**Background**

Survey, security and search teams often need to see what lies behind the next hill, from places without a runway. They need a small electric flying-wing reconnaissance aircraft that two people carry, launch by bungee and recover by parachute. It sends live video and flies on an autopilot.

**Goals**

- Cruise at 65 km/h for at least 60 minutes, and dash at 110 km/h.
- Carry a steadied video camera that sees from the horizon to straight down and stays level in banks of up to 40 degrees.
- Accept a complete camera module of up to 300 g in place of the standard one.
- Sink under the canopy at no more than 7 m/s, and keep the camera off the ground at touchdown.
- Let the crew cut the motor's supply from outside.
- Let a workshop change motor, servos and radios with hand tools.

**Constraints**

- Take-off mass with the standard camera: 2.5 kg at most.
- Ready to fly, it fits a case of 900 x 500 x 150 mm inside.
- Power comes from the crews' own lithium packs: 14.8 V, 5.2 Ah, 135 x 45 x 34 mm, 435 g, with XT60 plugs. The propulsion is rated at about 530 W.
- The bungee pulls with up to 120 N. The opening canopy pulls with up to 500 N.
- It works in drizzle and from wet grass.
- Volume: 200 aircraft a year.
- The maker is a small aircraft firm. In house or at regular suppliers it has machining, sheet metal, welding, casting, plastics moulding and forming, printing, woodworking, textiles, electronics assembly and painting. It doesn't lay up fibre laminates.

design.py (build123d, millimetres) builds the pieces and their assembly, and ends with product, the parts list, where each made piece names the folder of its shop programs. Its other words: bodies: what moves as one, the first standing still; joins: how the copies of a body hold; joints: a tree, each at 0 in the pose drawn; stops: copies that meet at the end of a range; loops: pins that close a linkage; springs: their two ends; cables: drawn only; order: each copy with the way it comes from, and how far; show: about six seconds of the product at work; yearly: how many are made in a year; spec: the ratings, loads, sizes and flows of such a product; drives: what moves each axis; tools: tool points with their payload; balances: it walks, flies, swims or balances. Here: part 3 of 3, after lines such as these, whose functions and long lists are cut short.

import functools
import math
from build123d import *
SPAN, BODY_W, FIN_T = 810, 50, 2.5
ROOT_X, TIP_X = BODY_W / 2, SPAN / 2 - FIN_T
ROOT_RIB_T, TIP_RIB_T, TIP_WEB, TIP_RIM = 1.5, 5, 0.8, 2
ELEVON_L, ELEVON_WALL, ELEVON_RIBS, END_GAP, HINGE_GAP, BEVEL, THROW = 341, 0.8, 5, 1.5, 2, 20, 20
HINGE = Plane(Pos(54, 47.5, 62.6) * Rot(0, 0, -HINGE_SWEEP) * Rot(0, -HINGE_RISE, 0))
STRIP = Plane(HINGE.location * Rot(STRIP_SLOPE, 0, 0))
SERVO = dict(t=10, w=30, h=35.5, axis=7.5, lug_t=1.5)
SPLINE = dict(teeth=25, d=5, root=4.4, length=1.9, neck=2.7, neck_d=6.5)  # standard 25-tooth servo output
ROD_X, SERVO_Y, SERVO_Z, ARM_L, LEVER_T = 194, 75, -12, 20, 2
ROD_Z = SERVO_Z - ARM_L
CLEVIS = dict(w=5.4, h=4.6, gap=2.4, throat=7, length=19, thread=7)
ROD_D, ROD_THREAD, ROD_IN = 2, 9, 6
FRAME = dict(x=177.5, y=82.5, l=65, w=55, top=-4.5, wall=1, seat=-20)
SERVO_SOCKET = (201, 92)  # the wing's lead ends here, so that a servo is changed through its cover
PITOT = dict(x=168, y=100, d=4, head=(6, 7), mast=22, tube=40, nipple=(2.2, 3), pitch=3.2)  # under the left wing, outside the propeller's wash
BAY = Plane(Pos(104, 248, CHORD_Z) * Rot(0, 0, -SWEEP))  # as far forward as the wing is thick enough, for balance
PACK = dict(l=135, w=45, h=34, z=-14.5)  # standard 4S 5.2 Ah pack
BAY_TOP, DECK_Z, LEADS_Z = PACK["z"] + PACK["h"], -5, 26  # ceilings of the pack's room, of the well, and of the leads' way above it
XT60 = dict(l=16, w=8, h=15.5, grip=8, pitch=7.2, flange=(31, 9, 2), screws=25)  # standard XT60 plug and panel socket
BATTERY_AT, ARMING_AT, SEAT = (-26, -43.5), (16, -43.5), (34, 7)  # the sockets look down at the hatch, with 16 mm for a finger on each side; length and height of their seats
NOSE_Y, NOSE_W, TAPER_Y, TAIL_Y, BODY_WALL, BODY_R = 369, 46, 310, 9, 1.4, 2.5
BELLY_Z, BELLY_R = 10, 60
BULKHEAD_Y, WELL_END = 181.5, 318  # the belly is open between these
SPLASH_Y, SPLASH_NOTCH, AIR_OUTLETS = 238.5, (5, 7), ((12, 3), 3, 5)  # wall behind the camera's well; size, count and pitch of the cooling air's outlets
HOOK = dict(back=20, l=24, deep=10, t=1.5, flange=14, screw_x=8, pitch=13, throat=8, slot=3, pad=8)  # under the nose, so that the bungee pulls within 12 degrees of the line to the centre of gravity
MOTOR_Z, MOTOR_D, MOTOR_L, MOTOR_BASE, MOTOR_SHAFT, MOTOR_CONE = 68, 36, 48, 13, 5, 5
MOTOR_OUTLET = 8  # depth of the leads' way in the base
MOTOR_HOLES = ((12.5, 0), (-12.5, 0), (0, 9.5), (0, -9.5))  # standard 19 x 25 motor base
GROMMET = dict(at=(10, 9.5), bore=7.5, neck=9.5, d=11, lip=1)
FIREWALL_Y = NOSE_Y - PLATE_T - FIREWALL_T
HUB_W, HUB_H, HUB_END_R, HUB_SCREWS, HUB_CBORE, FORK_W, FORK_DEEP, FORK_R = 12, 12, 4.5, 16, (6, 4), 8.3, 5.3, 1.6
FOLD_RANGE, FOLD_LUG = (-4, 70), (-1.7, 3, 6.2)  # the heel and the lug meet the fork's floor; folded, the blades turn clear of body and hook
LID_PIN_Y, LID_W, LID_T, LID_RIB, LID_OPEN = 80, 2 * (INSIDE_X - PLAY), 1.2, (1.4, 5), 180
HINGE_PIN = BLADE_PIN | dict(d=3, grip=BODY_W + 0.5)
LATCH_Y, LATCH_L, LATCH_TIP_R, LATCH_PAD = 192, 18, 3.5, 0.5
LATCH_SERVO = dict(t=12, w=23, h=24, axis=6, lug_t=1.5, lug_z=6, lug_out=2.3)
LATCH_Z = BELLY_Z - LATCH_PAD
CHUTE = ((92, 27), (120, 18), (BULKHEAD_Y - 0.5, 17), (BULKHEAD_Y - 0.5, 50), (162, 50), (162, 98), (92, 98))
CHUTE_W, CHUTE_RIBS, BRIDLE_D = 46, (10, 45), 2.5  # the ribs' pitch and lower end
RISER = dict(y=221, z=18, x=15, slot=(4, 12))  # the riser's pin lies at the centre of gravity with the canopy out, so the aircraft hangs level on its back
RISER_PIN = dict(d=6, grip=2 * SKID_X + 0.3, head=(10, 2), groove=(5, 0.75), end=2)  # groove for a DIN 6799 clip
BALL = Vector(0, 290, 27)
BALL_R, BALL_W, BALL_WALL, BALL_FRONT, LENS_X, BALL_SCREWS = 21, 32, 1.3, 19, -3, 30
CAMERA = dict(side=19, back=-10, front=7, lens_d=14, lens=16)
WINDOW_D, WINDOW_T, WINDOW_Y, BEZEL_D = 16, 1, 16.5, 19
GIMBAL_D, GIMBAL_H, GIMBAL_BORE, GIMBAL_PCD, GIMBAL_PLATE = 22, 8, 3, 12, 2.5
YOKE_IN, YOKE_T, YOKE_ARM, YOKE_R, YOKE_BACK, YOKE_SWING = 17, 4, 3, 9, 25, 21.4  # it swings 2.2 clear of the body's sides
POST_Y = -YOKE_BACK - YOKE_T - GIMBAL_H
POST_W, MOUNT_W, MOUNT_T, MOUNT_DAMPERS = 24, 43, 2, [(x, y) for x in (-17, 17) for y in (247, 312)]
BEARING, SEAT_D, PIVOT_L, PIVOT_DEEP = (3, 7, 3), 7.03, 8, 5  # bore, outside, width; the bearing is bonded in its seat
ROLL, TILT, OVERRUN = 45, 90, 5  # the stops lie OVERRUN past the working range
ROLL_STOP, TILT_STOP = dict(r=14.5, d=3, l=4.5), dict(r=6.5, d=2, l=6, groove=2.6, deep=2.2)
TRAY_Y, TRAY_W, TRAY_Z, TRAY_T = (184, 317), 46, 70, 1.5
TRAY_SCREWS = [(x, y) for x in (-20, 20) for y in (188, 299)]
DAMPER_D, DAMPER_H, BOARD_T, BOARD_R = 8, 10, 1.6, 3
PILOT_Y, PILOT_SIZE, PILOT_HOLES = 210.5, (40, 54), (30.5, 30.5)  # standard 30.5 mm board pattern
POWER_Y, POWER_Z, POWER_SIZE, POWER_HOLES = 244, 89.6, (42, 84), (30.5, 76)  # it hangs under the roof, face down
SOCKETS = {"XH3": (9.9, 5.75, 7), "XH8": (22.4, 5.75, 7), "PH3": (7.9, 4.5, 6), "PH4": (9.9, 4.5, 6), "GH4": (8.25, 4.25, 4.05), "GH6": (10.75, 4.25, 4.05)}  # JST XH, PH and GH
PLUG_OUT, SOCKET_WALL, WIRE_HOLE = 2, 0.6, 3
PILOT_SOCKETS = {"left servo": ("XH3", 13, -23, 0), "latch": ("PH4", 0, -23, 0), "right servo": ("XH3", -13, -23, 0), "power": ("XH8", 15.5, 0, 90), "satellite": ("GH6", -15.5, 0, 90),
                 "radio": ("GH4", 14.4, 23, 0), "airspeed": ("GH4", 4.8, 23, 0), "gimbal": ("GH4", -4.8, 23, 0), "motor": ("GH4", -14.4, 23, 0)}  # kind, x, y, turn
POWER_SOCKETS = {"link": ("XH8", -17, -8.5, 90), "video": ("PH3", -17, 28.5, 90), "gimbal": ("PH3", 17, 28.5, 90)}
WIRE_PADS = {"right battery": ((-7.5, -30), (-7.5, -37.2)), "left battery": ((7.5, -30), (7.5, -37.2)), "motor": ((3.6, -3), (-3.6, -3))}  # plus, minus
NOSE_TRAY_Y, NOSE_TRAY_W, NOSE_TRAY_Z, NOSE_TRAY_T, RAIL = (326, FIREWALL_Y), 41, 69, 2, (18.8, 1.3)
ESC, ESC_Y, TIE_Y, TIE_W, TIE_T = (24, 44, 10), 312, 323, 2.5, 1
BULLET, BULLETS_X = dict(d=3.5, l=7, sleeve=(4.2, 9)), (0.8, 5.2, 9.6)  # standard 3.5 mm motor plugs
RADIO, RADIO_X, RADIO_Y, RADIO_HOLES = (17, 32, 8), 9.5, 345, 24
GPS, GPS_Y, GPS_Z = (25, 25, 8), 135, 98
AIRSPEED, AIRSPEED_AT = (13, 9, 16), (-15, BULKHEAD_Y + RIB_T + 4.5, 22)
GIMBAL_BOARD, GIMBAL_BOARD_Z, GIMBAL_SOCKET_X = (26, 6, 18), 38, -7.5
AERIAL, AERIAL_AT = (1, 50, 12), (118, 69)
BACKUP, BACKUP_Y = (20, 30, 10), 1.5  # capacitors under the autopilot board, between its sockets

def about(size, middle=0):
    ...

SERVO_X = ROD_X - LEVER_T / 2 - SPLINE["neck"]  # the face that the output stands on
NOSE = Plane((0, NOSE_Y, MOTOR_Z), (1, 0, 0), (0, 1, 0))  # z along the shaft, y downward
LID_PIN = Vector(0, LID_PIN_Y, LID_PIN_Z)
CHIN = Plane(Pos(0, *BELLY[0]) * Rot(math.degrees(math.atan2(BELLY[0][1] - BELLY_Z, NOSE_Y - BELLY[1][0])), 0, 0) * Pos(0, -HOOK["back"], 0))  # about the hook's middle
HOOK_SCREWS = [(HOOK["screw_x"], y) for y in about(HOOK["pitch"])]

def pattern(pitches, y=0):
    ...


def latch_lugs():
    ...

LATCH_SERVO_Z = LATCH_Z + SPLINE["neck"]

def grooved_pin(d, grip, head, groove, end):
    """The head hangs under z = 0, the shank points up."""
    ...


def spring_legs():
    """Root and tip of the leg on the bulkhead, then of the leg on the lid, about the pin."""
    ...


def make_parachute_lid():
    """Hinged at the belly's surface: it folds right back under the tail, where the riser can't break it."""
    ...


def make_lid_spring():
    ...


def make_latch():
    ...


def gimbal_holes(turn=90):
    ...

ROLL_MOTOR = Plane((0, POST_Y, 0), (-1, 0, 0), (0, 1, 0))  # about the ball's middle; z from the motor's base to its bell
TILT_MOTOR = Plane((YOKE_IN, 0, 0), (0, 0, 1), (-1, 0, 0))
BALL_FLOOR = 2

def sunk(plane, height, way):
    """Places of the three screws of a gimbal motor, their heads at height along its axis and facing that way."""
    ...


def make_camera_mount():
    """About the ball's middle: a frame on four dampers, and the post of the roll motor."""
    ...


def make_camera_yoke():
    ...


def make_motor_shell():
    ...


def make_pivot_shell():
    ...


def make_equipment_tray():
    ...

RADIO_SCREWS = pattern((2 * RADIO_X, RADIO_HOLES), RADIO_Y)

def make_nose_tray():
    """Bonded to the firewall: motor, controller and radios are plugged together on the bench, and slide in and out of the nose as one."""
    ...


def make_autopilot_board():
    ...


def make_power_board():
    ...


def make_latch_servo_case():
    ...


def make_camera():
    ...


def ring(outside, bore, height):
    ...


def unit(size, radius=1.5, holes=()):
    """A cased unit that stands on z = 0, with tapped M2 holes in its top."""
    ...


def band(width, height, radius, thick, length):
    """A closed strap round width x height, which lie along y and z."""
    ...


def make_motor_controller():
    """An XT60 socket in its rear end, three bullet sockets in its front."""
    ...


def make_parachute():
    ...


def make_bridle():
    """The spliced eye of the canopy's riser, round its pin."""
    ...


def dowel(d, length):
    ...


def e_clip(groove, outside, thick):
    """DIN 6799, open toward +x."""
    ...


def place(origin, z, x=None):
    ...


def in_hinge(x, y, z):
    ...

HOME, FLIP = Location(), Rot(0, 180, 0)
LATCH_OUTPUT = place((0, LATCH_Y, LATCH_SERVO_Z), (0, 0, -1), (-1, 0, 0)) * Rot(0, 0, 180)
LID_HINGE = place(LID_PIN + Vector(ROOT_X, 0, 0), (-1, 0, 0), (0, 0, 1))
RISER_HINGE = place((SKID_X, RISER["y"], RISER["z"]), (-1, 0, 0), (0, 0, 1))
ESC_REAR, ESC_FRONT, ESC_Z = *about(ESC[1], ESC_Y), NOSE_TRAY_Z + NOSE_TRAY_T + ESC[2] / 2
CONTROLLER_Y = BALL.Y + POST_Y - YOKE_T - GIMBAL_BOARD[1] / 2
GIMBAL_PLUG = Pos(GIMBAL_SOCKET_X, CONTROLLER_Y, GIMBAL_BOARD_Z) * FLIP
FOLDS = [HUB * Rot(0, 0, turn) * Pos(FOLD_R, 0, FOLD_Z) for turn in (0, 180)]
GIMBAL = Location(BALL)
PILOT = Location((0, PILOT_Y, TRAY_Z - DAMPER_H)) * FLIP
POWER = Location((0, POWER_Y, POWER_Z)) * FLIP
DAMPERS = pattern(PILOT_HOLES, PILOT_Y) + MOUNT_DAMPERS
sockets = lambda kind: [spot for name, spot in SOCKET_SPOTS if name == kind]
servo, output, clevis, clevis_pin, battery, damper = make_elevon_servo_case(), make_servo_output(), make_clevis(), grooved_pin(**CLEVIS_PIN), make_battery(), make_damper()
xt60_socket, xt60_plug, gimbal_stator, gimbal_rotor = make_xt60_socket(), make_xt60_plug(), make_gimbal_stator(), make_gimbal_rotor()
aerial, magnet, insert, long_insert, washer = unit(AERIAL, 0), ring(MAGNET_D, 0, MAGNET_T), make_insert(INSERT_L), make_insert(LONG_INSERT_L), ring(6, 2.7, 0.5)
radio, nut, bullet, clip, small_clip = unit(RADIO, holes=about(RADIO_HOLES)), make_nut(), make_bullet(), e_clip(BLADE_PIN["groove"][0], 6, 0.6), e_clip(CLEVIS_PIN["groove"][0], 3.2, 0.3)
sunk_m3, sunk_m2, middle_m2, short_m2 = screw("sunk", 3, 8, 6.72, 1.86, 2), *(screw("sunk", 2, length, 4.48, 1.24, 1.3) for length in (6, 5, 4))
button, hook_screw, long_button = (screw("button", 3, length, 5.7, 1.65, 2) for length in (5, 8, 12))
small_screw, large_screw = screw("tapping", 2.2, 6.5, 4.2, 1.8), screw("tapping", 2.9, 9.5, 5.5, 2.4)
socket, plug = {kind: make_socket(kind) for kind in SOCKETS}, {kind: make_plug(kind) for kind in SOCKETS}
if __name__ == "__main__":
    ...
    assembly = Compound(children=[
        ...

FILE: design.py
        *[CHIN.location * Pos(x, y, 0) * FLIP * long_insert for x, y in HOOK_SCREWS],  # Hook insert
        *[CHIN.location * Pos(x, y, -HOOK["t"]) * FLIP * hook_screw for x, y in HOOK_SCREWS],  # Hook screw
        HOME * make_parachute_lid(),  # Parachute lid-1
        LID_HINGE * grooved_pin(**HINGE_PIN),  # Lid pin-1
        LID_HINGE * Pos(0, 0, HINGE_PIN["grip"] + 0.05) * clip,  # Lid clip-1
        Location(LID_PIN) * make_lid_spring(),  # Lid spring-1
        place((0, LATCH_Y, LATCH_SERVO_Z), (0, 0, -1), (0, 1, 0)) * make_latch_servo_case(),  # Latch servo-1
        LATCH_OUTPUT * output,  # Latch servo output-1
        LATCH_OUTPUT * Pos(0, 0, SPLINE["neck"]) * make_latch(),  # Latch-1
        *[Pos(x, y, LATCH_SERVO_Z + LATCH_SERVO["lug_z"] + LATCH_SERVO["lug_t"]) * small_screw for x, y in latch_lugs()],  # Latch screw
        HOME * make_parachute(),  # Parachute-1
        Pos(0, RISER["y"], RISER["z"]) * make_bridle(),  # Bridle-1
        RISER_HINGE * grooved_pin(**RISER_PIN),  # Riser pin-1
        RISER_HINGE * Pos(0, 0, RISER_PIN["grip"] + 0.02) * e_clip(RISER_PIN["groove"][0], 11, 0.7),  # Riser clip-1
        Pos(0, 0, TRAY_Z) * make_equipment_tray(),  # Equipment tray-1
        *[Pos(x, y, TRAY_Z) * FLIP * large_screw for x, y in TRAY_SCREWS],  # Tray screw
        *[POWER * Pos(x, y, 0) * insert for x, y in pattern(POWER_HOLES)],  # Board insert
        POWER * make_power_board(),  # Power board-1
        *[POWER * Pos(x, y, BOARD_T) * button for x, y in pattern(POWER_HOLES)],  # Power board screw
        *[Pos(x, y, TRAY_Z - DAMPER_H) * damper for x, y in DAMPERS],  # Damper
        *[Pos(x, y, TRAY_Z + TRAY_T) * button for x, y in DAMPERS],  # Damper screw
        PILOT * make_autopilot_board(),  # Autopilot board-1
        PILOT * Pos(0, BACKUP_Y, BOARD_T) * unit(BACKUP),  # Backup capacitors-1
        *[PILOT * Pos(x, y, BOARD_T) * button for x, y in pattern(PILOT_HOLES)],  # Autopilot screw
        *[spot * socket["PH3"] for spot in sockets("PH3")],  # Socket PH3
        *[spot * socket["PH4"] for spot in sockets("PH4")],  # Socket PH4
        *[spot * socket["XH3"] for spot in sockets("XH3")],  # Socket XH3
        *[spot * socket["XH8"] for spot in sockets("XH8")],  # Socket XH8
        *[spot * socket["GH4"] for spot in sockets("GH4")],  # Socket GH4
        *[spot * socket["GH6"] for spot in sockets("GH6")],  # Socket GH6
        *[spot * plug["PH3"] for spot in sockets("PH3")],  # Plug PH3
        *[spot * plug["PH4"] for spot in sockets("PH4")],  # Plug PH4
        *[spot * plug["XH3"] for spot in sockets("XH3")],  # Plug XH3
        *[spot * plug["XH8"] for spot in sockets("XH8")],  # Plug XH8
        *[spot * plug["GH4"] for spot in sockets("GH4")],  # Plug GH4
        *[spot * plug["GH6"] for spot in sockets("GH6")],  # Plug GH6
        Pos(0, GPS_Y, GPS_Z) * unit(GPS, 3),  # Satellite receiver-1
        Location(AIRSPEED_AT) * unit(AIRSPEED),  # Airspeed sensor-1
        Pos(0, 0, NOSE_TRAY_Z) * make_nose_tray(),  # Nose tray-1
        Pos(0, ESC_Y, NOSE_TRAY_Z + NOSE_TRAY_T) * make_motor_controller(),  # Motor controller-1
        place((0, ESC_REAR, ESC_Z), (0, -1, 0), (0, 0, 1)) * xt60_plug,  # Controller plug-1
        *[place((x, ESC_FRONT, ESC_Z), (0, 1, 0)) * bullet for x in BULLETS_X],  # Motor plug
        Pos(0, TIE_Y, NOSE_TRAY_Z + (NOSE_TRAY_T + ESC[2]) / 2) * Rot(0, 0, 90) * band(ESC[0], ESC[2] + NOSE_TRAY_T, 0.2, TIE_T, TIE_W),  # Cable tie-1
        Pos(-RADIO_X, RADIO_Y, NOSE_TRAY_Z - RADIO[2]) * radio,  # Data radio-1
        Pos(RADIO_X, RADIO_Y, NOSE_TRAY_Z - RADIO[2]) * radio,  # Video transmitter-1
        *[Pos(x, y, NOSE_TRAY_Z + NOSE_TRAY_T) * sunk_m2 for x, y in RADIO_SCREWS],  # Radio screw
        GIMBAL * make_camera_mount(),  # Camera mount-1
        *[Pos(x, y, TRAY_Z - DAMPER_H - MOUNT_T) * FLIP * button for x, y in MOUNT_DAMPERS],  # Mount screw
        Pos(0, CONTROLLER_Y, GIMBAL_BOARD_Z) * unit(GIMBAL_BOARD, 1),  # Gimbal controller-1
        GIMBAL_PLUG * socket["GH6"],  # Camera socket-1
        GIMBAL_PLUG * plug["GH6"],  # Camera plug-1
        *[GIMBAL * motor.location * gimbal_stator for motor in (ROLL_MOTOR, TILT_MOTOR)],  # Gimbal stator
        *[GIMBAL * motor.location * gimbal_rotor for motor in (ROLL_MOTOR, TILT_MOTOR)],  # Gimbal rotor
        *[GIMBAL * spot * sunk_m2 for spot in sunk(ROLL_MOTOR, -YOKE_T, -1) + sunk(ROLL_MOTOR, GIMBAL_H + YOKE_T, 1)],  # Gimbal screw
        *[GIMBAL * spot * middle_m2 for spot in sunk(TILT_MOTOR, -YOKE_ARM, -1)],  # Yoke screw
        *[GIMBAL * spot * short_m2 for spot in sunk(TILT_MOTOR, GIMBAL_H + BALL_FLOOR, 1)],  # Shell screw
        GIMBAL * make_camera_yoke(),  # Camera yoke-1
        GIMBAL * place((-YOKE_IN - YOKE_T, 0, 0), (1, 0, 0)) * ring(BEARING[1], 4.4, BEARING[2]),  # Tilt bearing outer ring-1
        GIMBAL * place((-YOKE_IN - YOKE_T, 0, 0), (1, 0, 0)) * ring(4.3, BEARING[0], BEARING[2]),  # Tilt bearing inner ring-1
        GIMBAL * place((-YOKE_IN - YOKE_T, 0, 0), (1, 0, 0)) * dowel(BEARING[0], PIVOT_L),  # Tilt pin-1
        GIMBAL * place((TILT_STOP["deep"] - BALL_W / 2 - 0.4, -TILT_STOP["r"], 0), (-1, 0, 0)) * dowel(TILT_STOP["d"], TILT_STOP["l"]),  # Tilt stop pin-1
        GIMBAL * make_motor_shell(),  # Motor shell-1
        GIMBAL * make_pivot_shell(),  # Pivot shell-1
        *[GIMBAL * place((LENS_X - 1.5, 0, z), (-1, 0, 0)) * small_screw for z in about(BALL_SCREWS)],  # Shell joint screw
        GIMBAL * Pos(LENS_X, 0, 0) * make_camera(),  # Camera-1
        GIMBAL * place((LENS_X, WINDOW_Y, 0), (0, 1, 0)) * ring(WINDOW_D, 0, WINDOW_T),  # Window-1
    ])


# ================================================================ Product
GREY, DARK, BLACK_ALU = "#a0a1a8 paint", "#3a3b3e plastic", "#1c1c1e paint"
ALU, LAMINATE = "aluminium 6061-T6", "phenolic laminate"
SIDES = (("Right", "right", 1, 0), ("Left", "left", -1, 1))


def copies(name, first, last=None):
    return [f"{name}-{k}" for k in range(first, (last or first) + 1)]


def half(name, count, index):
    """The right (0) or left (1) wing's share of a piece's copies."""
    return copies(name, index * count + 1, (index + 1) * count)


def sided(vector, sign):
    x, y, z = vector
    return [sign * x, y, z]


def made(name, material, finish=None, **more):
    return {name: {"folder": name.lower().replace(" ", "_"), "material": material, **({"finish": finish} if finish else {}), **more}}


def bought(what, finish, grams, material=None, threads=(), **more):
    tapped = [{"male": False, "d": d, "pitch": pitch, "from": list(a), "to": list(b)} for d, pitch, a, b in threads]
    return {"bought": what, "finish": finish, "grams": grams, **({"material": material} if material else {}), **({"threads": tapped} if tapped else {}), **more}


MOTOR = "brushless outrunner motor 3548, 790 rpm/V, 14.8 V 40 A 600 W, leads through its base"
WING_SERVO = "wing servo 10 x 30 x 35.5, splash-proof, 7.4 V 2.4 A, steel gears 300:1, magnetic sensor, 1.1 N m"
MICRO_SERVO = "micro servo 12 x 23 x 24, 5 V 1.2 A, metal gears, 0.4 N m"
GIMBAL_MOTOR = "brushless gimbal motor 22 x 8, hollow shaft, magnetic encoder, 14.8 V 3 W"
SPLINE_TOP = SPLINE["neck"] + SPLINE["length"]
SPLINE_THREAD = [(2.5, 0.45, (0, 0, SPLINE_TOP), (0, 0, SPLINE_TOP - 6))]
RADIO_THREADS = [(2, 0.4, (0, y, RADIO[2]), (0, y, RADIO[2] - 5)) for y in about(RADIO_HOLES)]

pieces = {}
for Side, *_ in SIDES:
    for name, material, finish in (("root fairing", "PA12", GREY), ("upper skin", "ABS", GREY), ("lower skin", "ABS", GREY), ("core", "foam", "#d9d6c8 plastic"), ("tip rib", "PA12", GREY), ("fin", "ABS", GREY), ("elevon", "PA12", GREY),
                                   ("servo frame", "PA12", DARK), ("servo cover", "PA12", GREY), ("battery tray", "PA12", DARK), ("battery hatch", "PA12", GREY)):
        pieces |= made(f"{Side} {name}", material, finish)
for row in (("Body", "PA12", GREY), ("Belly cover", "PA12", GREY), ("Parachute lid", "PA12", GREY), ("Main spar", "aluminium 7075-T6"), ("Rear spar", "aluminium 7075-T6"),
            ("Root rib", LAMINATE, "#8c9a6c plastic"), ("Horn", LAMINATE, DARK), ("Firewall", LAMINATE, "#8c9a6c plastic"), ("Nose tray", LAMINATE, "#8c9a6c plastic"),
            ("Servo arm", ALU), ("Latch", ALU), ("Motor plate", "stainless steel 304"), ("Hub", ALU, "black anodised"), ("Equipment tray", "aluminium 5052-H32"),
            ("Blade", "PA6-GF30", "#2b2b2d plastic"), ("Blade pin", "alloy steel 42CrMo4", "nickel"), ("Pushrod", "stainless steel 304"), ("Launch hook", "stainless steel 304"),
            ("Camera mount", "PA12", DARK), ("Camera yoke", "PA12", DARK), ("Motor shell", "PA12", DARK), ("Pivot shell", "PA12", DARK), ("Autopilot board", "FR4"), ("Power board", "FR4")):
    pieces |= made(*row)
pieces |= made("Hinge strip", "fabric", "#111111 plastic", flexible=True) | made("Lid spring", "stainless spring steel 301", flexible=True) | made("Arming collar", "rubber", "black rubber", flexible=True)
pieces |= {
    "Motor stator": bought(MOTOR, BLACK_ALU, 92, threads=[(3, 0.5, (x, y, 0), (x, y, 7)) for x, y in MOTOR_HOLES]),
    "Motor bell": bought(MOTOR, BLACK_ALU, 66, threads=[(3, 0.5, (x, 0, MOTOR_L), (x, 0, MOTOR_L - MOTOR_CONE - 0.5)) for x in about(HUB_SCREWS)]),
    "Motor controller": bought("brushless motor controller 14.8 V 60 A with brake, current limit set to 36 A, XT60 and bullet sockets", "#b22a22 plastic", 48),
    "Elevon servo": bought(WING_SERVO, "#8a1c1c paint", 24),
    "Elevon servo output": bought(WING_SERVO, "steel", 2, threads=SPLINE_THREAD),
    "Latch servo": bought(MICRO_SERVO, "#22346a plastic", 12),
    "Latch servo output": bought(MICRO_SERVO, "steel", 1.5, threads=SPLINE_THREAD),
    "Clevis": bought("clevis M2", "black anodised", 0.6, "aluminium", [(ROD_D, 0.4, (0, CLEVIS["length"], 0), (0, CLEVIS["length"] - CLEVIS["thread"], 0))]),
    "Clevis pin": bought("clevis pin 1.6 x 5.5 with head and groove", "steel", 0.1, "stainless steel"),
    "Clevis clip": bought("E-clip 1.2, DIN 6799", "blackened steel", 0.01, "spring steel", flexible=True),
    "Lid pin": bought("hinge pin 3 x 50.5 with head and groove", "steel", 3, "stainless steel"),
    "Riser pin": bought("clevis pin 6 x 53.5 with head and groove, hardened", "steel", 13, "stainless steel 420"),
    "Motor plug": bought("bullet plug 3.5 mm with sleeve, 50 A", "black plastic", 0.8, "brass"),
    "Battery": bought("lithium polymer battery 4S 14.8 V 5.2 Ah, 135 x 45 x 34, with protection and thermistor", "#2a4f9e plastic", 435),
    "Battery strap": bought("hook-and-loop strap 20 x 200", "#b22a22 plastic", 3, "fabric", flexible=True),
    "Power socket": bought("XT60 panel socket, 60 A", "#e0b020 plastic", 4.5, "PA6"),
    **{name: bought("XT60 plug, 60 A", "#e0b020 plastic", 3.5, "PA6") for name in ("Battery plug", "Controller plug")},
    "Arming plug": bought("XT60 bridging plug with pull ring, the motor's isolating switch, 60 A", "#c0281e plastic", 7, "PA6"),
    "Gimbal stator": bought(GIMBAL_MOTOR, BLACK_ALU, 8, threads=[(2, 0.4, (x, y, 0), (x, y, GIMBAL_PLATE + 0.5)) for x, y in gimbal_holes()]),
    "Gimbal rotor": bought(GIMBAL_MOTOR, BLACK_ALU, 5, threads=[(2, 0.4, (x, y, GIMBAL_H), (x, y, GIMBAL_H - GIMBAL_PLATE)) for x, y in gimbal_holes()]),
    "Gimbal controller": bought("two-axis gimbal controller module, potted, 14.8 V 1 A", "#1d5c34 plastic", 6),
    "Camera": bought("video camera module 19 x 19 with lens and gyro, 5 V 1 W", "black plastic", 12),
    "Window": bought("glass window 16 x 1", "clear", 0.5, "glass"),
    "Data radio": bought("telemetry radio module 5 V 1 W", "aluminium", 12, threads=RADIO_THREADS),
    "Video transmitter": bought("video transmitter module 14.8 V 3 W", "aluminium", 14, threads=RADIO_THREADS),
    "Aerial": bought("adhesive film aerial 50 x 12", "black plastic", 1.5),
    "Satellite receiver": bought("satellite receiver module with compass, 5 V 0.2 W", "#c9b68f plastic", 12),
    "Airspeed sensor": bought("air data module with pitot and static ports, differential and barometric sensors, 5 V", "black plastic", 4),
    "Backup capacitors": bought("supercapacitor module 5.4 V 5 F, 20 x 30 x 10", "black plastic", 7),
    "Pitot tube": bought("angled pitot-static tube 4 mm", "aluminium", 2, "aluminium"),
    "Parachute": bought("parachute 1.3 m with sprung pilot chute, packed", "#e2601c plastic", 85, "fabric"),
    "Bridle": bought("braided aramid cord 2.5 mm", "#d8c050 plastic", 0.15, "fabric", flexible=True),
    "Damper": bought("vibration damper 8 x 10, M3 female both ends", "black rubber", 1.2, "rubber", [(3, 0.5, (0, 0, 0), (0, 0, 4.2)), (3, 0.5, (0, 0, DAMPER_H), (0, 0, DAMPER_H - 4.2))]),
    "Grommet": bought("grommet 7.5 x 9.5 x 4", "black rubber", 0.4, "rubber"),
    "Cable tie": bought("cable tie 2.5 x 100", "black plastic", 0.3, "PA6", flexible=True),
    # The machine screws of hub, motor, nose, hook, servo splines and camera go in with thread locker, which isn't listed
    "Hub screw": {"bought": "ISO4762 M3x12", "finish": "blackened steel"},
    "Nose screw": {"bought": "ISO7380 M3x12", "finish": "blackened steel"},
    **{name: bought(f"JST {kind[:2]} socket, {kind[2]} poles", "white plastic", 0.3, "PA6") for name, kind in {**{f"Socket {kind}": kind for kind in SOCKETS}, "Servo socket": "XH3", "Camera socket": "GH6"}.items()},
    **{name: bought(f"JST {kind[:2]} plug, {kind[2]} poles", "white plastic", 0.2, "PA6") for name, kind in {**{f"Plug {kind}": kind for kind in SOCKETS}, "Servo plug": "XH3", "Camera plug": "GH6"}.items()},
    **{name: {"bought": what} for what, names in {
        "INSERT M3x4": ("Board insert",), "INSERT M3x5.7": ("Hook insert", "Nose insert"), "ISO7380 M3x8": ("Hook screw",), "ISO10642 M2x5": ("Yoke screw",),
        "ISO10642 M3x8": ("Motor screw",), "ISO10642 M2x6": ("Radio screw", "Gimbal screw"), "ISO10642 M2x4": ("Shell screw",),
        "ISO7380 M3x5": ("Power board screw", "Damper screw", "Autopilot screw", "Mount screw"), "ISO7380 M2.5x5": ("Spline screw",), "ISO7089 M2.5": ("Spline washer",), "ISO4032 M2": ("Lock nut",),
        "TAPPING 2.2x6.5": ("Servo screw", "Cover screw", "Latch screw", "Shell joint screw", "Socket screw"), "TAPPING 2.9x9.5": ("Belly screw", "Tray screw"),
        "DIN6799 5": ("Riser clip",), "ISO2338 2x6": ("Tilt stop pin",), "MAGNET 8x3": ("Magnet",), "DIN6799 2.3": ("Blade clip", "Lid clip"), "ISO2338 3x8": ("Tilt pin",),
        "BEARING 683": ("Tilt bearing outer ring", "Tilt bearing inner ring")}.items() for name in names},
}

BODY = "Body-1"
bodies = {
    "frame": [BODY],
    "propeller": ["Motor bell-1", "Hub-1", *copies("Hub screw", 1, 2), *copies("Blade pin", 1, 2), *copies("Blade clip", 1, 2)],
    "first blade": ["Blade-1"],
    "second blade": ["Blade-2"],
    "latch": ["Latch servo output-1", "Latch-1", "Spline washer-3", "Spline screw-3"],
    "lid": ["Parachute lid-1"],
    "yoke": ["Camera yoke-1", "Gimbal rotor-1", "Gimbal stator-2", *copies("Gimbal screw", 4, 6), *copies("Yoke screw", 1, 3), "Tilt stop pin-1", "Tilt bearing outer ring-1"],
    "ball": ["Motor shell-1", "Pivot shell-1", "Gimbal rotor-2", *copies("Shell screw", 1, 3), *copies("Shell joint screw", 1, 2), "Camera-1", "Window-1", "Tilt pin-1", "Tilt bearing inner ring-1"],
}
BOARD_OF = {(kind, k + 1): "Autopilot board-1" if k < sum(row[0] == kind for row in PILOT_SOCKETS.values()) else "Power board-1" for kind in SOCKETS for k in range(len(sockets(kind)))}
on_board = lambda part, name: [f"{part} {kind}-{k}" for (kind, k), where in BOARD_OF.items() if where == name]

joins = [
    *[[a, b, "glue"] for a, b in (("Main spar-1", BODY), ("Rear spar-1", BODY), ("Nose tray-1", "Firewall-1"), ("Pitot tube-1", "Left servo cover-1"), ("Window-1", "Motor shell-1"),
                                  ("Tilt pin-1", "Pivot shell-1"), ("Tilt bearing outer ring-1", "Camera yoke-1"), ("Tilt stop pin-1", "Camera yoke-1"), ("Arming collar-1", "Right battery hatch-1"))],
    *[[a, b, "glue"] for a, b in (("Satellite receiver-1", BODY), ("Airspeed sensor-1", BODY), ("Gimbal controller-1", "Camera mount-1"), ("Motor controller-1", "Nose tray-1"))],  # on adhesive tape, from which they peel for a change
    *[[insert, BODY, "press"] for insert in (*copies("Hook insert", 1, 2), *copies("Nose insert", 1, 4), *copies("Board insert", 1, 4))],  # knurled, and melted in
    ["Camera socket-1", "Gimbal controller-1", "solder"], ["Backup capacitors-1", "Autopilot board-1", "solder"],
    *[[f"Socket {kind}-{k}", where, "solder"] for (kind, k), where in BOARD_OF.items()],
    *[[f"Plug {kind}-{k}", f"Socket {kind}-{k}", "press"] for kind, k in BOARD_OF], ["Arming plug-1", "Power socket-3", "press"],  # all plugs hold by their contacts or latch, and come out by hand
    ["Camera plug-1", "Camera socket-1", "press"], *[[plug, "Motor controller-1", "press"] for plug in ("Controller plug-1", *copies("Motor plug", 1, 3))],
    ["Tilt bearing inner ring-1", "Tilt pin-1", "press"], ["Bridle-1", "Riser pin-1", "tie"], ["Cable tie-1", "Motor controller-1", "tie"],
]
ROLL_RANGE, TILT_RANGE = [-ROLL - OVERRUN, ROLL + OVERRUN], [-OVERRUN, TILT + OVERRUN]
joints = [
    {"name": "propeller", "type": "hinge", "on": "frame", "moves": "propeller", "at": list(NOSE.origin), "axis": [0, 1, 0]},
    *[{"name": f"{name} blade", "type": "hinge", "on": "propeller", "moves": f"{name} blade", "at": list(fold.position), "axis": list(Plane(fold).y_dir), "range": list(FOLD_RANGE), "holds_by": "load"} for name, fold in zip(("first", "second"), FOLDS)],
    {"name": "latch", "type": "hinge", "on": "frame", "moves": "latch", "at": [0, LATCH_Y, LATCH_Z], "axis": [0, 0, -1], "range": [0, 90]},
    {"name": "lid", "type": "hinge", "on": "frame", "moves": "lid", "at": list(LID_PIN), "axis": [-1, 0, 0], "range": [0, LID_OPEN], "after": {"latch": 90}, "holds_by": ["Latch-1", "Parachute lid-1"], "lifted": True},
    {"name": "camera roll", "type": "hinge", "on": "frame", "moves": "yoke", "at": list(BALL), "axis": [0, 1, 0], "range": ROLL_RANGE},
    {"name": "camera tilt", "type": "hinge", "on": "yoke", "moves": "ball", "at": list(BALL), "axis": [-1, 0, 0], "range": TILT_RANGE},
]
LINKAGE = -ROD_Z / ARM_L
GIMBAL_TORQUE = (0.006, 0.01)  # rated and peak of a 22 x 8 motor without gearing; the balanced ball asks about 0.001
drives = [
    {"joint": "propeller", "by": ["Motor stator-1", "Motor bell-1"], "rated": 0.3, "peak": 0.42, "speed": 63000, "brake": False},  # its peak takes 36 A; it is stopped by its windings
    {"joint": "latch", "by": ["Latch servo-1", "Latch servo output-1"], "rated": 0.15, "peak": 0.4, "speed": 500, "brake": False},
    {"joint": "camera roll", "by": ["Gimbal stator-1", "Gimbal rotor-1"], "rated": GIMBAL_TORQUE[0], "peak": GIMBAL_TORQUE[1], "speed": 120, "brake": False},
    {"joint": "camera tilt", "by": ["Gimbal stator-2", "Gimbal rotor-2"], "rated": GIMBAL_TORQUE[0], "peak": GIMBAL_TORQUE[1], "speed": 120, "brake": False},
]
loops = []
for Side, side, sign, i in SIDES:
    n, axis = i + 1, [sign * v for v in sided(HINGE.x_dir, sign)]  # a positive turn lowers the elevon
    spot = lambda y, z: sided(in_hinge(ROD_X, y, z), sign)
    bodies |= {f"{side} elevon": [f"{Side} elevon-1", f"Horn-{n}"], f"{side} arm": [f"Elevon servo output-{n}", f"Servo arm-{n}", f"Spline washer-{n}", f"Spline screw-{n}"],
               f"{side} rod": [f"Pushrod-{n}", *half("Clevis", 2, i), *half("Lock nut", 2, i), *half("Clevis pin", 2, i), *half("Clevis clip", 2, i)]}
    joints += [{"name": f"{side} elevon", "type": "hinge", "on": "frame", "moves": f"{side} elevon", "at": spot(0, 0), "axis": axis, "range": [-THROW, THROW], "flexes": f"Hinge strip-{n}"},
               {"name": f"{side} servo", "type": "hinge", "on": "frame", "moves": f"{side} arm", "at": spot(SERVO_Y, SERVO_Z), "axis": axis},
               {"name": f"{side} rod", "type": "hinge", "on": f"{side} arm", "moves": f"{side} rod", "at": spot(SERVO_Y, ROD_Z), "axis": axis}]
    loops += [{"between": [f"{side} rod", f"{side} elevon"], "at": spot(0, ROD_Z), "axis": axis}]
    drives += [{"joint": f"{side} elevon", "by": [f"Elevon servo-{n}", f"Elevon servo output-{n}"], "rated": round(0.35 * LINKAGE, 2), "peak": round(1.1 * LINKAGE, 2), "speed": round(545 / LINKAGE), "brake": False}]
    core, tip, tray, hatch, upper, lower = (f"{Side} {name}-1" for name in ("core", "tip rib", "battery tray", "battery hatch", "upper skin", "lower skin"))
    joins += [[a, b, "glue"] for a, b in (
        *[(core, other) for other in (upper, lower, tip, tray, f"{Side} servo frame-1", f"Root rib-{n}", f"Hinge strip-{n}", "Main spar-1", "Rear spar-1")],
        *[(spar_, rib) for spar_ in ("Main spar-1", "Rear spar-1") for rib in (tip, f"Root rib-{n}")],
        (upper, lower), (tip, upper), (tip, lower), *[(tray, other) for other in (lower, f"Root rib-{n}", "Main spar-1")],
        *[(name, BODY) for name in (f"Root rib-{n}", upper, lower, f"{Side} root fairing-1")], (core, f"{Side} root fairing-1"), (f"Hinge strip-{n}", f"{Side} elevon-1"), (f"Horn-{n}", f"{Side} elevon-1"), (f"Aerial-{n}", tip), (f"{Side} fin-1", tip), (f"Servo socket-{n}", f"{Side} servo frame-1"),
        *[(magnet, tray) for magnet in half("Magnet", 2, i)], *[(magnet, hatch) for magnet in half("Magnet", 2, i + 2)])]
    joins += [*[[a, b, "magnet"] for a, b in zip(half("Magnet", 2, i), half("Magnet", 2, i + 2))],
              [f"Battery plug-{n}", f"Power socket-{n}", "press"], [f"Servo plug-{n}", f"Servo socket-{n}", "press"],
              [f"Battery strap-{n}", f"Battery-{n}", "tie"], [f"Battery strap-{n}", tray, "tie"]]  # the strap closes by hook and loop


def lead(d, colour, *corners, sign=1):
    """A cable through these corners, each rounded to three and a bit diameters. A corner on a moving body is (body, point)."""
    owners = [c[0] if isinstance(c[0], str) else "frame" for c in corners]
    points = [Vector(sided(c[1] if isinstance(c[0], str) else c, sign)) for c in corners]
    ways = [(b - a).normalized() for a, b in zip(points, points[1:])]
    through = [(owners[0], points[0], ways[0])]
    for owner, point, before, after in zip(owners[1:], points[1:], ways, ways[1:]):
        cut = 3.15 * d * math.tan(math.radians(before.get_angle(after)) / 2)
        through += [(owner, point - before * cut, before), (owner, point + after * cut, after)] if cut > 0.3 else [(owner, point, after)]
    through.append((owners[-1], points[-1], ways[-1]))
    return {"d": d, "finish": f"{colour} rubber", "through": [[owner, [round(v, 2) for v in point], [round(v, 3) for v in way]] for owner, point, way in through]}


def cores(colours, step, *corners, sign=1):
    """The thin cores of one lead, each a step beside the last."""
    shifts = [Vector(step) * (k - (len(colours) - 1) / 2) for k in range(len(colours))]
    return [lead(CORE, colour, *[tuple(Vector(c) + shift) for c in corners], sign=sign) for colour, shift in zip(colours, shifts)]


def plug_end(table, at, name, out=0.0):
    """Where the lead leaves a plug, or a point out beyond it."""
    kind, x, y, _ = table[name]
    return tuple((at * Pos(x, y, BOARD_T + SOCKETS[kind][2] + PLUG_OUT + out)).position)


pilot = functools.partial(plug_end, PILOT_SOCKETS, PILOT)
power = functools.partial(plug_end, POWER_SOCKETS, POWER)
pad = lambda name, pole, out=0: tuple((POWER * Pos(*WIRE_PADS[name][pole], BOARD_T + out)).position)
in_bay = lambda x, y, z: tuple(BAY.from_local_coords((x, y, z)))
in_ball = lambda x, y, z=0: tuple(BALL + Vector(x, y, z))
HEAVY, CORE, FINE, FLAT, HOSE = 3.4, 1, 0.5, 1.2, 3  # 14, 22 and 32 AWG wire; flat leads and aerial cable; pitot and static hoses
SERVO_LEAD, SIX = ("brown", "red", "orange"), ("red", "black", "yellow", "white", "green", "blue")
RADIO_REAR, RADIO_Z, OVER_TRAY, HEAVY_Z = RADIO_Y - RADIO[1] / 2, NOSE_TRAY_Z - RADIO[2] / 2, TRAY_Z + 4.5, POWER_Z - BOARD_T - 3.15 * HEAVY
SOCKET_TOP, PLUG_END = DECK_Z - XT60["flange"][2] + XT60["h"], DECK_Z - XT60["flange"][2] - XT60["grip"]
pin = lambda at, pole, z, aside=0: in_bay(at[0] + (pole - 0.5) * XT60["pitch"], at[1] + aside, z)
to_radio = lambda x: ((x, TRAY_Y[1] + 1, OVER_TRAY), (x, RADIO_REAR - 4, RADIO_Z), (x, RADIO_REAR, RADIO_Z))


def from_camera(k):
    """The start of one of the three leads from the camera module's plug, as far as the notch in the wall behind it."""
    x, z, side = GIMBAL_SOCKET_X + (1 - k) * 2, GIMBAL_BOARD_Z - SOCKETS["GH6"][2] - PLUG_OUT, FLAT * (k - 1) - 21
    return (x, CONTROLLER_Y, z), (x, CONTROLLER_Y, z - 4), (side, SPLASH_Y + 3, z - 4), (side, SPLASH_Y + 3, TRAY_Z - 2)


# Rails
#   14.8 V, 42 A: two 4S 5.2 Ah packs in parallel, by XT60 plugs and 14 AWG wire to the power board, through a 40 A fuse each and the shunt.
#   14.8 V, 36 A, 50 A fuse: through the arming plug, which cuts the propeller's drive, to the 60 A motor controller. It holds full throttle to 36 A in the climb; level flight at top speed takes 24 A.
#   14.8 V, 7 A fuse: the three regulators, 4 A at most.
#   14.8 V, a 1.5 A fuse each: video transmitter (0.2 A), and gimbal controller (0.6 A), which makes the camera's 5 V. A short in the payload leaves the flight controls alive.
#   7.4 V, 3 A, twice: a regulator for each elevon servo (2.4 A stalled), by the link cable and 3 A plugs.
#   5 V, 3 A: third regulator, to autopilot, data radio, satellite receiver and air data module (0.7 A) and latch servo (1.2 A stalled). 3.3 V, 0.6 A: on the autopilot.
#     The backup capacitors, charged at 0.5 A and kept from feeding back by an ideal diode, hold up these 5 V when the supply fails.
# Drives and sensors
#   Propeller motor: motor controller, three 14 AWG phase leads with bullet plugs; it senses and brakes by the windings. Throttle from the autopilot's "motor" socket.
#   Elevon and latch servos: their own drivers and sensors; three cores each from the autopilot, to the elevons' by a socket in the servo's bay.
#     The 5 V latch servo has the only four-pole PH plug (2 A, one pole empty), which enters neither the elevons' 7.4 V sockets nor the payload's 14.8 V ones.
#   Gimbal motors: gimbal controller; six cores each (three phases; the encoder's supply, ground and angle). Camera: five (5 V, ground, video; the gyro's clock and data). Those of tilt motor and camera pass the hollow shafts.
#   Camera module: one six-pole plug (supply, serial link to the autopilot, video to the transmitter).
#   Satellite receiver, air data module, data radio: a lead each to the autopilot. A pitot and a static hose give speed and height; the autopilot's own barometer is a spare. An aerial in each wing tip.
# The heavy leads are soldered to the power board on the bench and end in the three panel sockets and the controller's plug, so nothing is soldered in the aircraft.
# Signal and supply leads of several cores are drawn as one flat cable, and all leads without the slack that lets trays, covers and drive unit be drawn out
cables = []
for Side, side, sign, i in SIDES:
    for pole, colour in enumerate(("red", "black")):
        x, low, high, aside = -52 - 4 * pole, PLUG_END - 3.15 * HEAVY, SOCKET_TOP + 4.2 * HEAVY, 1.7 - HEAVY * pole
        cables += [lead(HEAVY, colour, in_bay(x, 0.3 - PACK["w"] / 2, PACK["z"] + 4), in_bay(x, BATTERY_AT[1] + aside, low), pin(BATTERY_AT, pole, low, aside), pin(BATTERY_AT, pole, PLUG_END), sign=sign),
                   lead(HEAVY, colour, pin(BATTERY_AT, pole, SOCKET_TOP), pin(BATTERY_AT, pole, high), (30, pad("right battery", pole)[1], HEAVY_Z), pad("right battery", pole, 3.15 * HEAVY), pad("right battery", pole), sign=sign)]
    (x, y), top = SERVO_SOCKET, FRAME["top"] - FRAME["wall"]
    end = top - SOCKETS["XH3"][2] - PLUG_OUT
    cables += [*cores(SERVO_LEAD, (0, CORE, 0), in_hinge(x, y, end), in_hinge(x, y, end - 6.2), in_hinge(SERVO_X - 14, y, end - 6.2), in_hinge(SERVO_X - 14, y, SERVO_Z - SERVO["t"] / 2), sign=sign),
               *cores(SERVO_LEAD, (0.6, 0.6, 0.6), in_hinge(x, y, top), in_hinge(x, y, top + 5), in_hinge(x - 14, y + 21, top + 5), (219, 154.5, 61), (208, 155, 50), (72, 155, 50), (56, 156, 46), (33, 187.3, 45.5), pilot("right servo", 4), pilot("right servo"), sign=sign),
               lead(FLAT, "black", (TIP_X - TIP_WEB - AERIAL[0], 138, AERIAL_AT[1]), (388, 138, AERIAL_AT[1]), (350, 155, 53), (66, 155, 53), (50, 160, 72), (36, 200, 84), (20, 202, 84), (19.5, 218, 82), (19, 224, OVER_TRAY), (16.3, 250, OVER_TRAY), *to_radio(16.3), sign=sign)]
high = SOCKET_TOP + 3.3 * HEAVY
cables += [
    lead(HEAVY, "red", pad("motor", 0), pad("motor", 0, 3.15 * HEAVY), (12, 222, HEAVY_Z), (62, 221, 80), pin(ARMING_AT, 0, high), pin(ARMING_AT, 0, SOCKET_TOP)),
    lead(HEAVY, "red", pin(ARMING_AT, 1, SOCKET_TOP), pin(ARMING_AT, 1, high + 3.5), (62, 222, 84), (9, 219, 82), (8, 252, HEAVY_Z + 2), (XT60["pitch"] / 2, 272, ESC_Z), (XT60["pitch"] / 2, ESC_REAR - XT60["grip"], ESC_Z)),
    lead(HEAVY, "black", pad("motor", 1), pad("motor", 1, 12), (-XT60["pitch"] / 2, 270, ESC_Z), (-XT60["pitch"] / 2, ESC_REAR - XT60["grip"], ESC_Z)),
    *[lead(HEAVY, colour, (x, ESC_FRONT + BULLET["sleeve"][1], ESC_Z), (x, ESC_FRONT + BULLET["sleeve"][1] + 4, ESC_Z), *[(GROMMET["at"][0] + dx, y, MOTOR_Z + GROMMET["at"][1] + dz) for y in (FIREWALL_Y - 3, NOSE_Y + MOTOR_OUTLET)])
      for colour, x, dx, dz in zip(("red", "yellow", "black"), BULLETS_X, (-1.7, 0, 1.7), (1, -2, 1))],
    lead(FLAT, "white", pilot("motor"), pilot("motor", 4.5), (21.8, 217, 47.8), (21.8, 217, OVER_TRAY), (10, 262, OVER_TRAY), (10, ESC_REAR, OVER_TRAY)),
    lead(FLAT, "grey", power("link"), power("link", 4.5), (-21.8, 217, OVER_TRAY), (-21.8, 217, 45), pilot("power", 4.4), pilot("power")),
    lead(FLAT, "red", power("video"), power("video", 5.5), (13.8, 288, OVER_TRAY), *to_radio(13.8)),
    *cores(SERVO_LEAD, (CORE, 0, 0), pilot("latch"), (0, 188, LATCH_SERVO_Z + LATCH_SERVO["h"])),
    lead(FLAT, "grey", pilot("satellite"), pilot("satellite", 5), (21.8, 204.5, 47.3), (21.8, 204.5, 77), (0, 197, 84), (0, 188, GPS_Z - 3), (0, 172, GPS_Z - 3), (0, 165, GPS_Z + 2), (0, GPS_Y + GPS[1] / 2, GPS_Z + 3)),
    lead(FLAT, "grey", pilot("airspeed"), pilot("airspeed", 8), (AIRSPEED_AT[0], 203, 33), (AIRSPEED_AT[0], AIRSPEED_AT[1] + AIRSPEED[1] / 2, 33)),
    lead(FLAT, "grey", pilot("radio"), pilot("radio", 5), (-22, 214.5, 47.3), (-22, 214.5, OVER_TRAY), (-13.8, 250, OVER_TRAY), *to_radio(-13.8)),
    lead(FLAT, "grey", *from_camera(0), (-22.2, 230, TRAY_Z - 2), (-22.2, 230, 46.3), pilot("gimbal", 6), pilot("gimbal")),
    lead(FLAT, "red", *from_camera(1), (-21, 211, TRAY_Z - 2), (-21, 211, OVER_TRAY + 1.5), power("gimbal", 4.5), power("gimbal")),
    lead(FLAT, "yellow", *from_camera(2), (-19.8, 208, TRAY_Z - 2), (-19.8, 208, OVER_TRAY + 1.5), (15, 280, OVER_TRAY), *to_radio(15)),
    lead(BRIDLE_D, "yellow", (0, RISER["y"], RISER["z"] - RISER_PIN["d"] / 2 - BRIDLE_D), (0, RISER["y"] - 3, BELLY_Z - 4), (RISER["x"], 205, BELLY_Z - 1.5), (RISER["x"], BULKHEAD_Y - 6, BELLY_Z - 2), (RISER["x"], BULKHEAD_Y - 8, CHUTE[2][1])),  # the parachute's riser
]
for k, colour in enumerate(SIX):  # two rows of three
    row, z = FINE * (k // 3), FINE * (k % 3 - 1)
    down = lambda x: ((x, CONTROLLER_Y - z, GIMBAL_BOARD_Z), (x, CONTROLLER_Y - z, BALL.Z + z))
    cables += [lead(FINE, colour, (GIMBAL_BOARD[0] / 2, CONTROLLER_Y + row, 41 + z), (18 + z, CONTROLLER_Y + row, 41 + z), in_ball(18 + z, POST_Y + 1 + row, -z), in_ball(GIMBAL_D / 2, POST_Y + 1 + row, -z)),
               lead(FINE, colour, *down(0.75 - row), *[("yoke", in_ball(x, y, z)) for x, y in ((0.75 - row, 1.2 + row - YOKE_BACK), (YOKE_IN - 3 - row, 1.2 + row - YOKE_BACK), (YOKE_IN - 0.25 - row, -19), (YOKE_IN - 0.25 - row, -GIMBAL_D / 2))])]
    if k < 5:
        x = YOKE_IN + YOKE_ARM + 0.9 - row
        cables += [lead(FINE, colour, *down(-0.25 - row), *[("yoke", in_ball(x, y, z)) for x, y in ((-0.25 - row, 2.2 + row - YOKE_BACK), (YOKE_IN - 4 - row, 2.2 + row - YOKE_BACK), (YOKE_IN - 2.5 - row, -17 + row), (x, -17 + row), (x, 0.25 - row))],
                        ("ball", in_ball(LENS_X + CAMERA["side"] / 2, 0.25 - row, z)))]
for k, x in enumerate(about(PITOT["pitch"], PITOT["x"])):  # pitot and static hoses
    z = 55.3 - PITOT["pitch"] * k
    cables += [lead(HOSE, "clear", in_hinge(x, PITOT["y"], FRAME["seat"]), in_hinge(x, PITOT["y"], -10.5), in_hinge(x, 121, -10.5), (205, 158.5, z), (72, 158.5, z), (58, 168, z - 4), (42, 193.5, z - 3), (12 + 6 * k, 193.5, z - 3),
                    (12 + 6 * k, 190.2, AIRSPEED_AT[2] + AIRSPEED[2]), sign=-1)]


def put(names, way=None, travel=20, **more):
    return {"put": [names] if isinstance(names, str) else list(names), **({"from": list(way), "travel": travel} if way else {}), **more}


def group(name, steps, way, travel):
    return [{"group": name, "steps": steps}, put(f"@{name}", way, travel)]


ABOVE, BELOW, AHEAD, BEHIND, RIGHT, LEFT = (0, 0, 1), (0, 0, -1), (0, 1, 0), (0, -1, 0), (1, 0, 0), (-1, 0, 0)
order = [put(BODY), put(copies("Nose insert", 1, 4), AHEAD), put(copies("Hook insert", 1, 2), -CHIN.z_dir), put(copies("Board insert", 1, 4), BELOW, 95), put(["Main spar-1", "Rear spar-1"], RIGHT, 440)]
for Side, side, sign, i in SIDES:
    n, out, inward, under, outboard = i + 1, sided(RIGHT, sign), sided(LEFT, sign), sided(-HINGE.z_dir, sign), sided(HINGE.x_dir, sign)
    order += group(f"{side} wing", [
        put(f"{Side} core-1"),
        *group(f"{side} tray", [put(f"{Side} battery tray-1"), put(half("Magnet", 2, i), BELOW, 40)], BELOW, 60),
        put(f"{Side} servo frame-1", under, 40), put(f"Servo socket-{n}", under, 30),
        put(f"Root rib-{n}", inward),
        *group(f"{side} tip", [put(f"{Side} tip rib-1"), put(f"Aerial-{n}", inward)], out, 20),
        *group(f"{side} flap", [put(f"{Side} elevon-1"), put(f"Hinge strip-{n}", sided(STRIP.y_dir, sign))], sided(STRIP.z_dir, sign), 40),
        put(f"{Side} upper skin-1", ABOVE, 60),
    ], out, 400)
    # The wing is still open below: the spars are bonded in and the leads and hoses laid in their channel and sealed at the servo frames, in plain view, before the lower skin goes on.
    order += [put(f"{Side} root fairing-1", ABOVE), put(f"{Side} lower skin-1", path=[[0, 0, -3], [3 * sign, 0, -1], [0, 0, -60]]), put(f"Horn-{n}", under)]
order += [put("Satellite receiver-1", BELOW, 110), put("Launch hook-1", -CHIN.z_dir), put(copies("Hook screw", 1, 2), -CHIN.z_dir)]
for Side, side, sign, i in SIDES:
    n, out, under, outboard = i + 1, sided(RIGHT, sign), sided(-HINGE.z_dir, sign), sided(HINGE.x_dir, sign)
    ahead = sided(HINGE.y_dir, sign)
    order += [
        *group(f"{side} servo", [put([f"Elevon servo-{n}", f"Elevon servo output-{n}"]), put(f"Servo arm-{n}", outboard), put(f"Spline washer-{n}", outboard), put(f"Spline screw-{n}", outboard)], under, 40),
        put(half("Servo screw", 3, i), under, 30), put(f"Servo plug-{n}", under, 30),
        *(group("pitot cover", [put("Left servo cover-1"), put("Pitot tube-1", under)], under, 40) if i else [put("Right servo cover-1", under, 40)]),
        put(half("Cover screw", 4, i), under),
        *group(f"{side} link", [put(f"Pushrod-{n}"), *[put(f"{name}-{k}", way) for k, way in ((2 * n - 1, ahead), (2 * n, [-v for v in ahead])) for name in ("Lock nut", "Clevis")]], under, 20),
        put(half("Clevis pin", 2, i), outboard, 10), put(half("Clevis clip", 2, i), under, 5),
        put(f"{Side} fin-1", out),
    ]
order += [
    *group("drive unit", [
        put("Firewall-1"), put("Grommet-1", AHEAD), put("Nose tray-1", BEHIND), put(["Data radio-1", "Video transmitter-1"], BELOW), put(copies("Radio screw", 1, 4), ABOVE), put("Motor controller-1", ABOVE), put("Cable tie-1", in_place="tied"),
        *group("motor", [put(["Motor stator-1", "Motor bell-1"]), put("Motor plate-1", BEHIND), put(copies("Motor screw", 1, 4), BEHIND)], AHEAD, 20),
        *[put(name, path=[[0, 8, 0], [0, 0, 20]]) for name in copies("Motor plug", 1, 3)]], AHEAD, 90),
    put(copies("Nose screw", 1, 4), AHEAD, 60),
    *group("power board", [put("Power board-1"), put(on_board("Socket", "Power board-1"), BELOW)], BELOW, 100),
    put(copies("Power board screw", 1, 4), BELOW, 100), put(on_board("Plug", "Power board-1"), BELOW, 100), put("Controller plug-1", path=[[0, -9, 0], [0, 0, -90]]),
    put(copies("Power socket", 1, 3), BELOW, 50), put(copies("Socket screw", 1, 6), BELOW, 40),  # passed on their leads through the body's windows into the battery bays
    *group("equipment", [put("Equipment tray-1"), put(copies("Damper", 1, 8), BELOW), put(copies("Damper screw", 1, 8), ABOVE)], BELOW, 85),
    put(copies("Tray screw", 1, 4), BELOW, 85),
    *group("autopilot", [put("Autopilot board-1"), put(on_board("Socket", "Autopilot board-1"), BELOW), put("Backup capacitors-1", BELOW)], BELOW, 60),
    put(copies("Autopilot screw", 1, 4), BELOW, 60), put(on_board("Plug", "Autopilot board-1"), BELOW, 60), put("Airspeed sensor-1", path=[[0, 3, 0], [0, 0, -40]]),
    *group("camera module", [
        put("Camera yoke-1"), put(["Gimbal stator-1", "Gimbal rotor-1"], BEHIND), put(copies("Gimbal screw", 4, 6), AHEAD, 45),
        *group("ball", [put("Motor shell-1"), put(["Gimbal stator-2", "Gimbal rotor-2"], RIGHT), put(copies("Shell screw", 1, 3), LEFT), put(["Camera-1", "Window-1"], LEFT, 25), put("Pivot shell-1", LEFT), put(copies("Shell joint screw", 1, 2), LEFT)], AHEAD, 40),
        put(copies("Yoke screw", 1, 3), RIGHT),
        # The pin is pressed in on the bench, with the inner ring on an anvil; pin and bearing then slide into their bonded seats as one.
        *group("tilt pivot", [put(["Tilt bearing outer ring-1", "Tilt bearing inner ring-1"]), put("Tilt pin-1", RIGHT)], LEFT, 20), put("Tilt stop pin-1", LEFT),
        put("Camera mount-1", BEHIND, 70), put(copies("Gimbal screw", 1, 3), BEHIND), put("Gimbal controller-1", BEHIND), put("Camera socket-1", BELOW)], BELOW, 70),
    put(copies("Mount screw", 1, 4), BELOW, 60), put("Camera plug-1", BELOW, 40),
    put("Parachute-1", BELOW, 100),
    *group("lid", [put("Parachute lid-1"), put("Lid spring-1", ABOVE)], BELOW, 45),
    put("Lid pin-1", RIGHT, 55), put("Lid clip-1", BELOW, 6),
    *group("belly", [put("Belly cover-1"), put(["Latch servo-1", "Latch servo output-1"], ABOVE, 30),
                     put(copies("Latch screw", 1, 2), ABOVE, 30), put("Latch-1", BELOW), put("Spline washer-3", BELOW), put("Spline screw-3", BELOW)], BELOW, 75),
    put(copies("Belly screw", 1, 2), RIGHT), put(copies("Belly screw", 3, 4), LEFT),
    put("Bridle-1", in_place="threaded"), put("Riser pin-1", RIGHT, 60), put("Riser clip-1", BELOW, 10),
    *group("propeller", [put("Hub-1"), put("Blade-1", RIGHT), put("Blade-2", LEFT), put("Blade pin-1", BELOW), put("Blade pin-2", ABOVE), put("Blade clip-1", LEFT, 6), put("Blade clip-2", RIGHT, 6)], AHEAD, 20),
    put(copies("Hub screw", 1, 2), AHEAD),
]
for Side, side, sign, i in SIDES:
    order += [put(f"Battery-{i + 1}", BELOW, 50), put(f"Battery strap-{i + 1}", in_place="threaded"), put(f"Battery plug-{i + 1}", BELOW, 40),
              *group(f"{side} hatch", [put(f"{Side} battery hatch-1"), put(half("Magnet", 2, i + 2), ABOVE), *([] if i else [put("Arming collar-1", ABOVE)])], BELOW, 25)]
order += [put("Arming plug-1", BELOW, 40)]

product = {
    "name": "Tailless reconnaissance aircraft, 810 mm span",
    "yearly": 200,
    "pieces": pieces,
    "bodies": bodies,
    "joins": joins,
    "joints": joints,
    "loops": loops,
    "drives": drives,
    "stops": [*[{"joint": f"{name} blade", "at": at, "between": [f"Blade-{k + 1}", "Hub-1"]} for k, name in enumerate(("first", "second")) for at in FOLD_RANGE],
              *[{"joint": "lid", "at": at, "between": ["Parachute lid-1", BODY]} for at in (0, LID_OPEN)],
              *[{"joint": "camera roll", "at": at, "between": ["Camera yoke-1", "Camera mount-1"]} for at in ROLL_RANGE],
              *[{"joint": "camera tilt", "at": at, "between": ["Pivot shell-1", "Tilt stop pin-1"]} for at in TILT_RANGE]],
    "springs": [{"copy": "Lid spring-1", "from": ["frame", list(LID_PIN + spring_legs()[1])], "to": ["lid", list(LID_PIN + spring_legs()[3])]}],
    "tools": [{"on": "Camera-1", "at": list(BALL), "payload_kg": 0.3}],
    "balances": True,
    "cables": cables,
    "order": order,
    "show": [
        {"move": {"propeller": 720, "right elevon": -THROW, "left elevon": -THROW}, "seconds": 1, "steady": True},
        {"move": {"propeller": 1440, "right elevon": -THROW, "left elevon": THROW, "camera tilt": 50, "camera roll": ROLL}, "seconds": 1, "steady": True},
        {"move": {"propeller": 2160, "right elevon": THROW, "left elevon": -THROW, "camera tilt": TILT, "camera roll": -ROLL}, "seconds": 1, "steady": True},
        {"move": {"propeller": 2880, "right elevon": 0, "left elevon": 0, "camera tilt": 0, "camera roll": 0}, "seconds": 1, "steady": True},
        {"move": {"first blade": FOLD_RANGE[1], "second blade": FOLD_RANGE[1], "latch": 90}, "seconds": 0.8},
        {"move": {"lid": LID_OPEN}, "seconds": 0.6},
        {"move": {"lid": 0, "first blade": 0, "second blade": 0}, "seconds": 0.6},
        {"move": {"latch": 0}, "seconds": 0.4},
    ],
    "spec": {"grams": 2500, "size": [SPAN, None, None], "volts": 14.8, "watts": 530,
             "loads": [{"on": "Launch hook-1", "newtons": 120, "way": [0, 1, 0]}, {"on": "Hub-1", "newtons": 20, "way": [0, 1, 0]},
                       {"on": "Riser pin-1", "newtons": 500, "way": [0, 0, -1], "at": [0, RISER["y"], RISER["z"]]}]},  # the canopy opens with 20 g
}
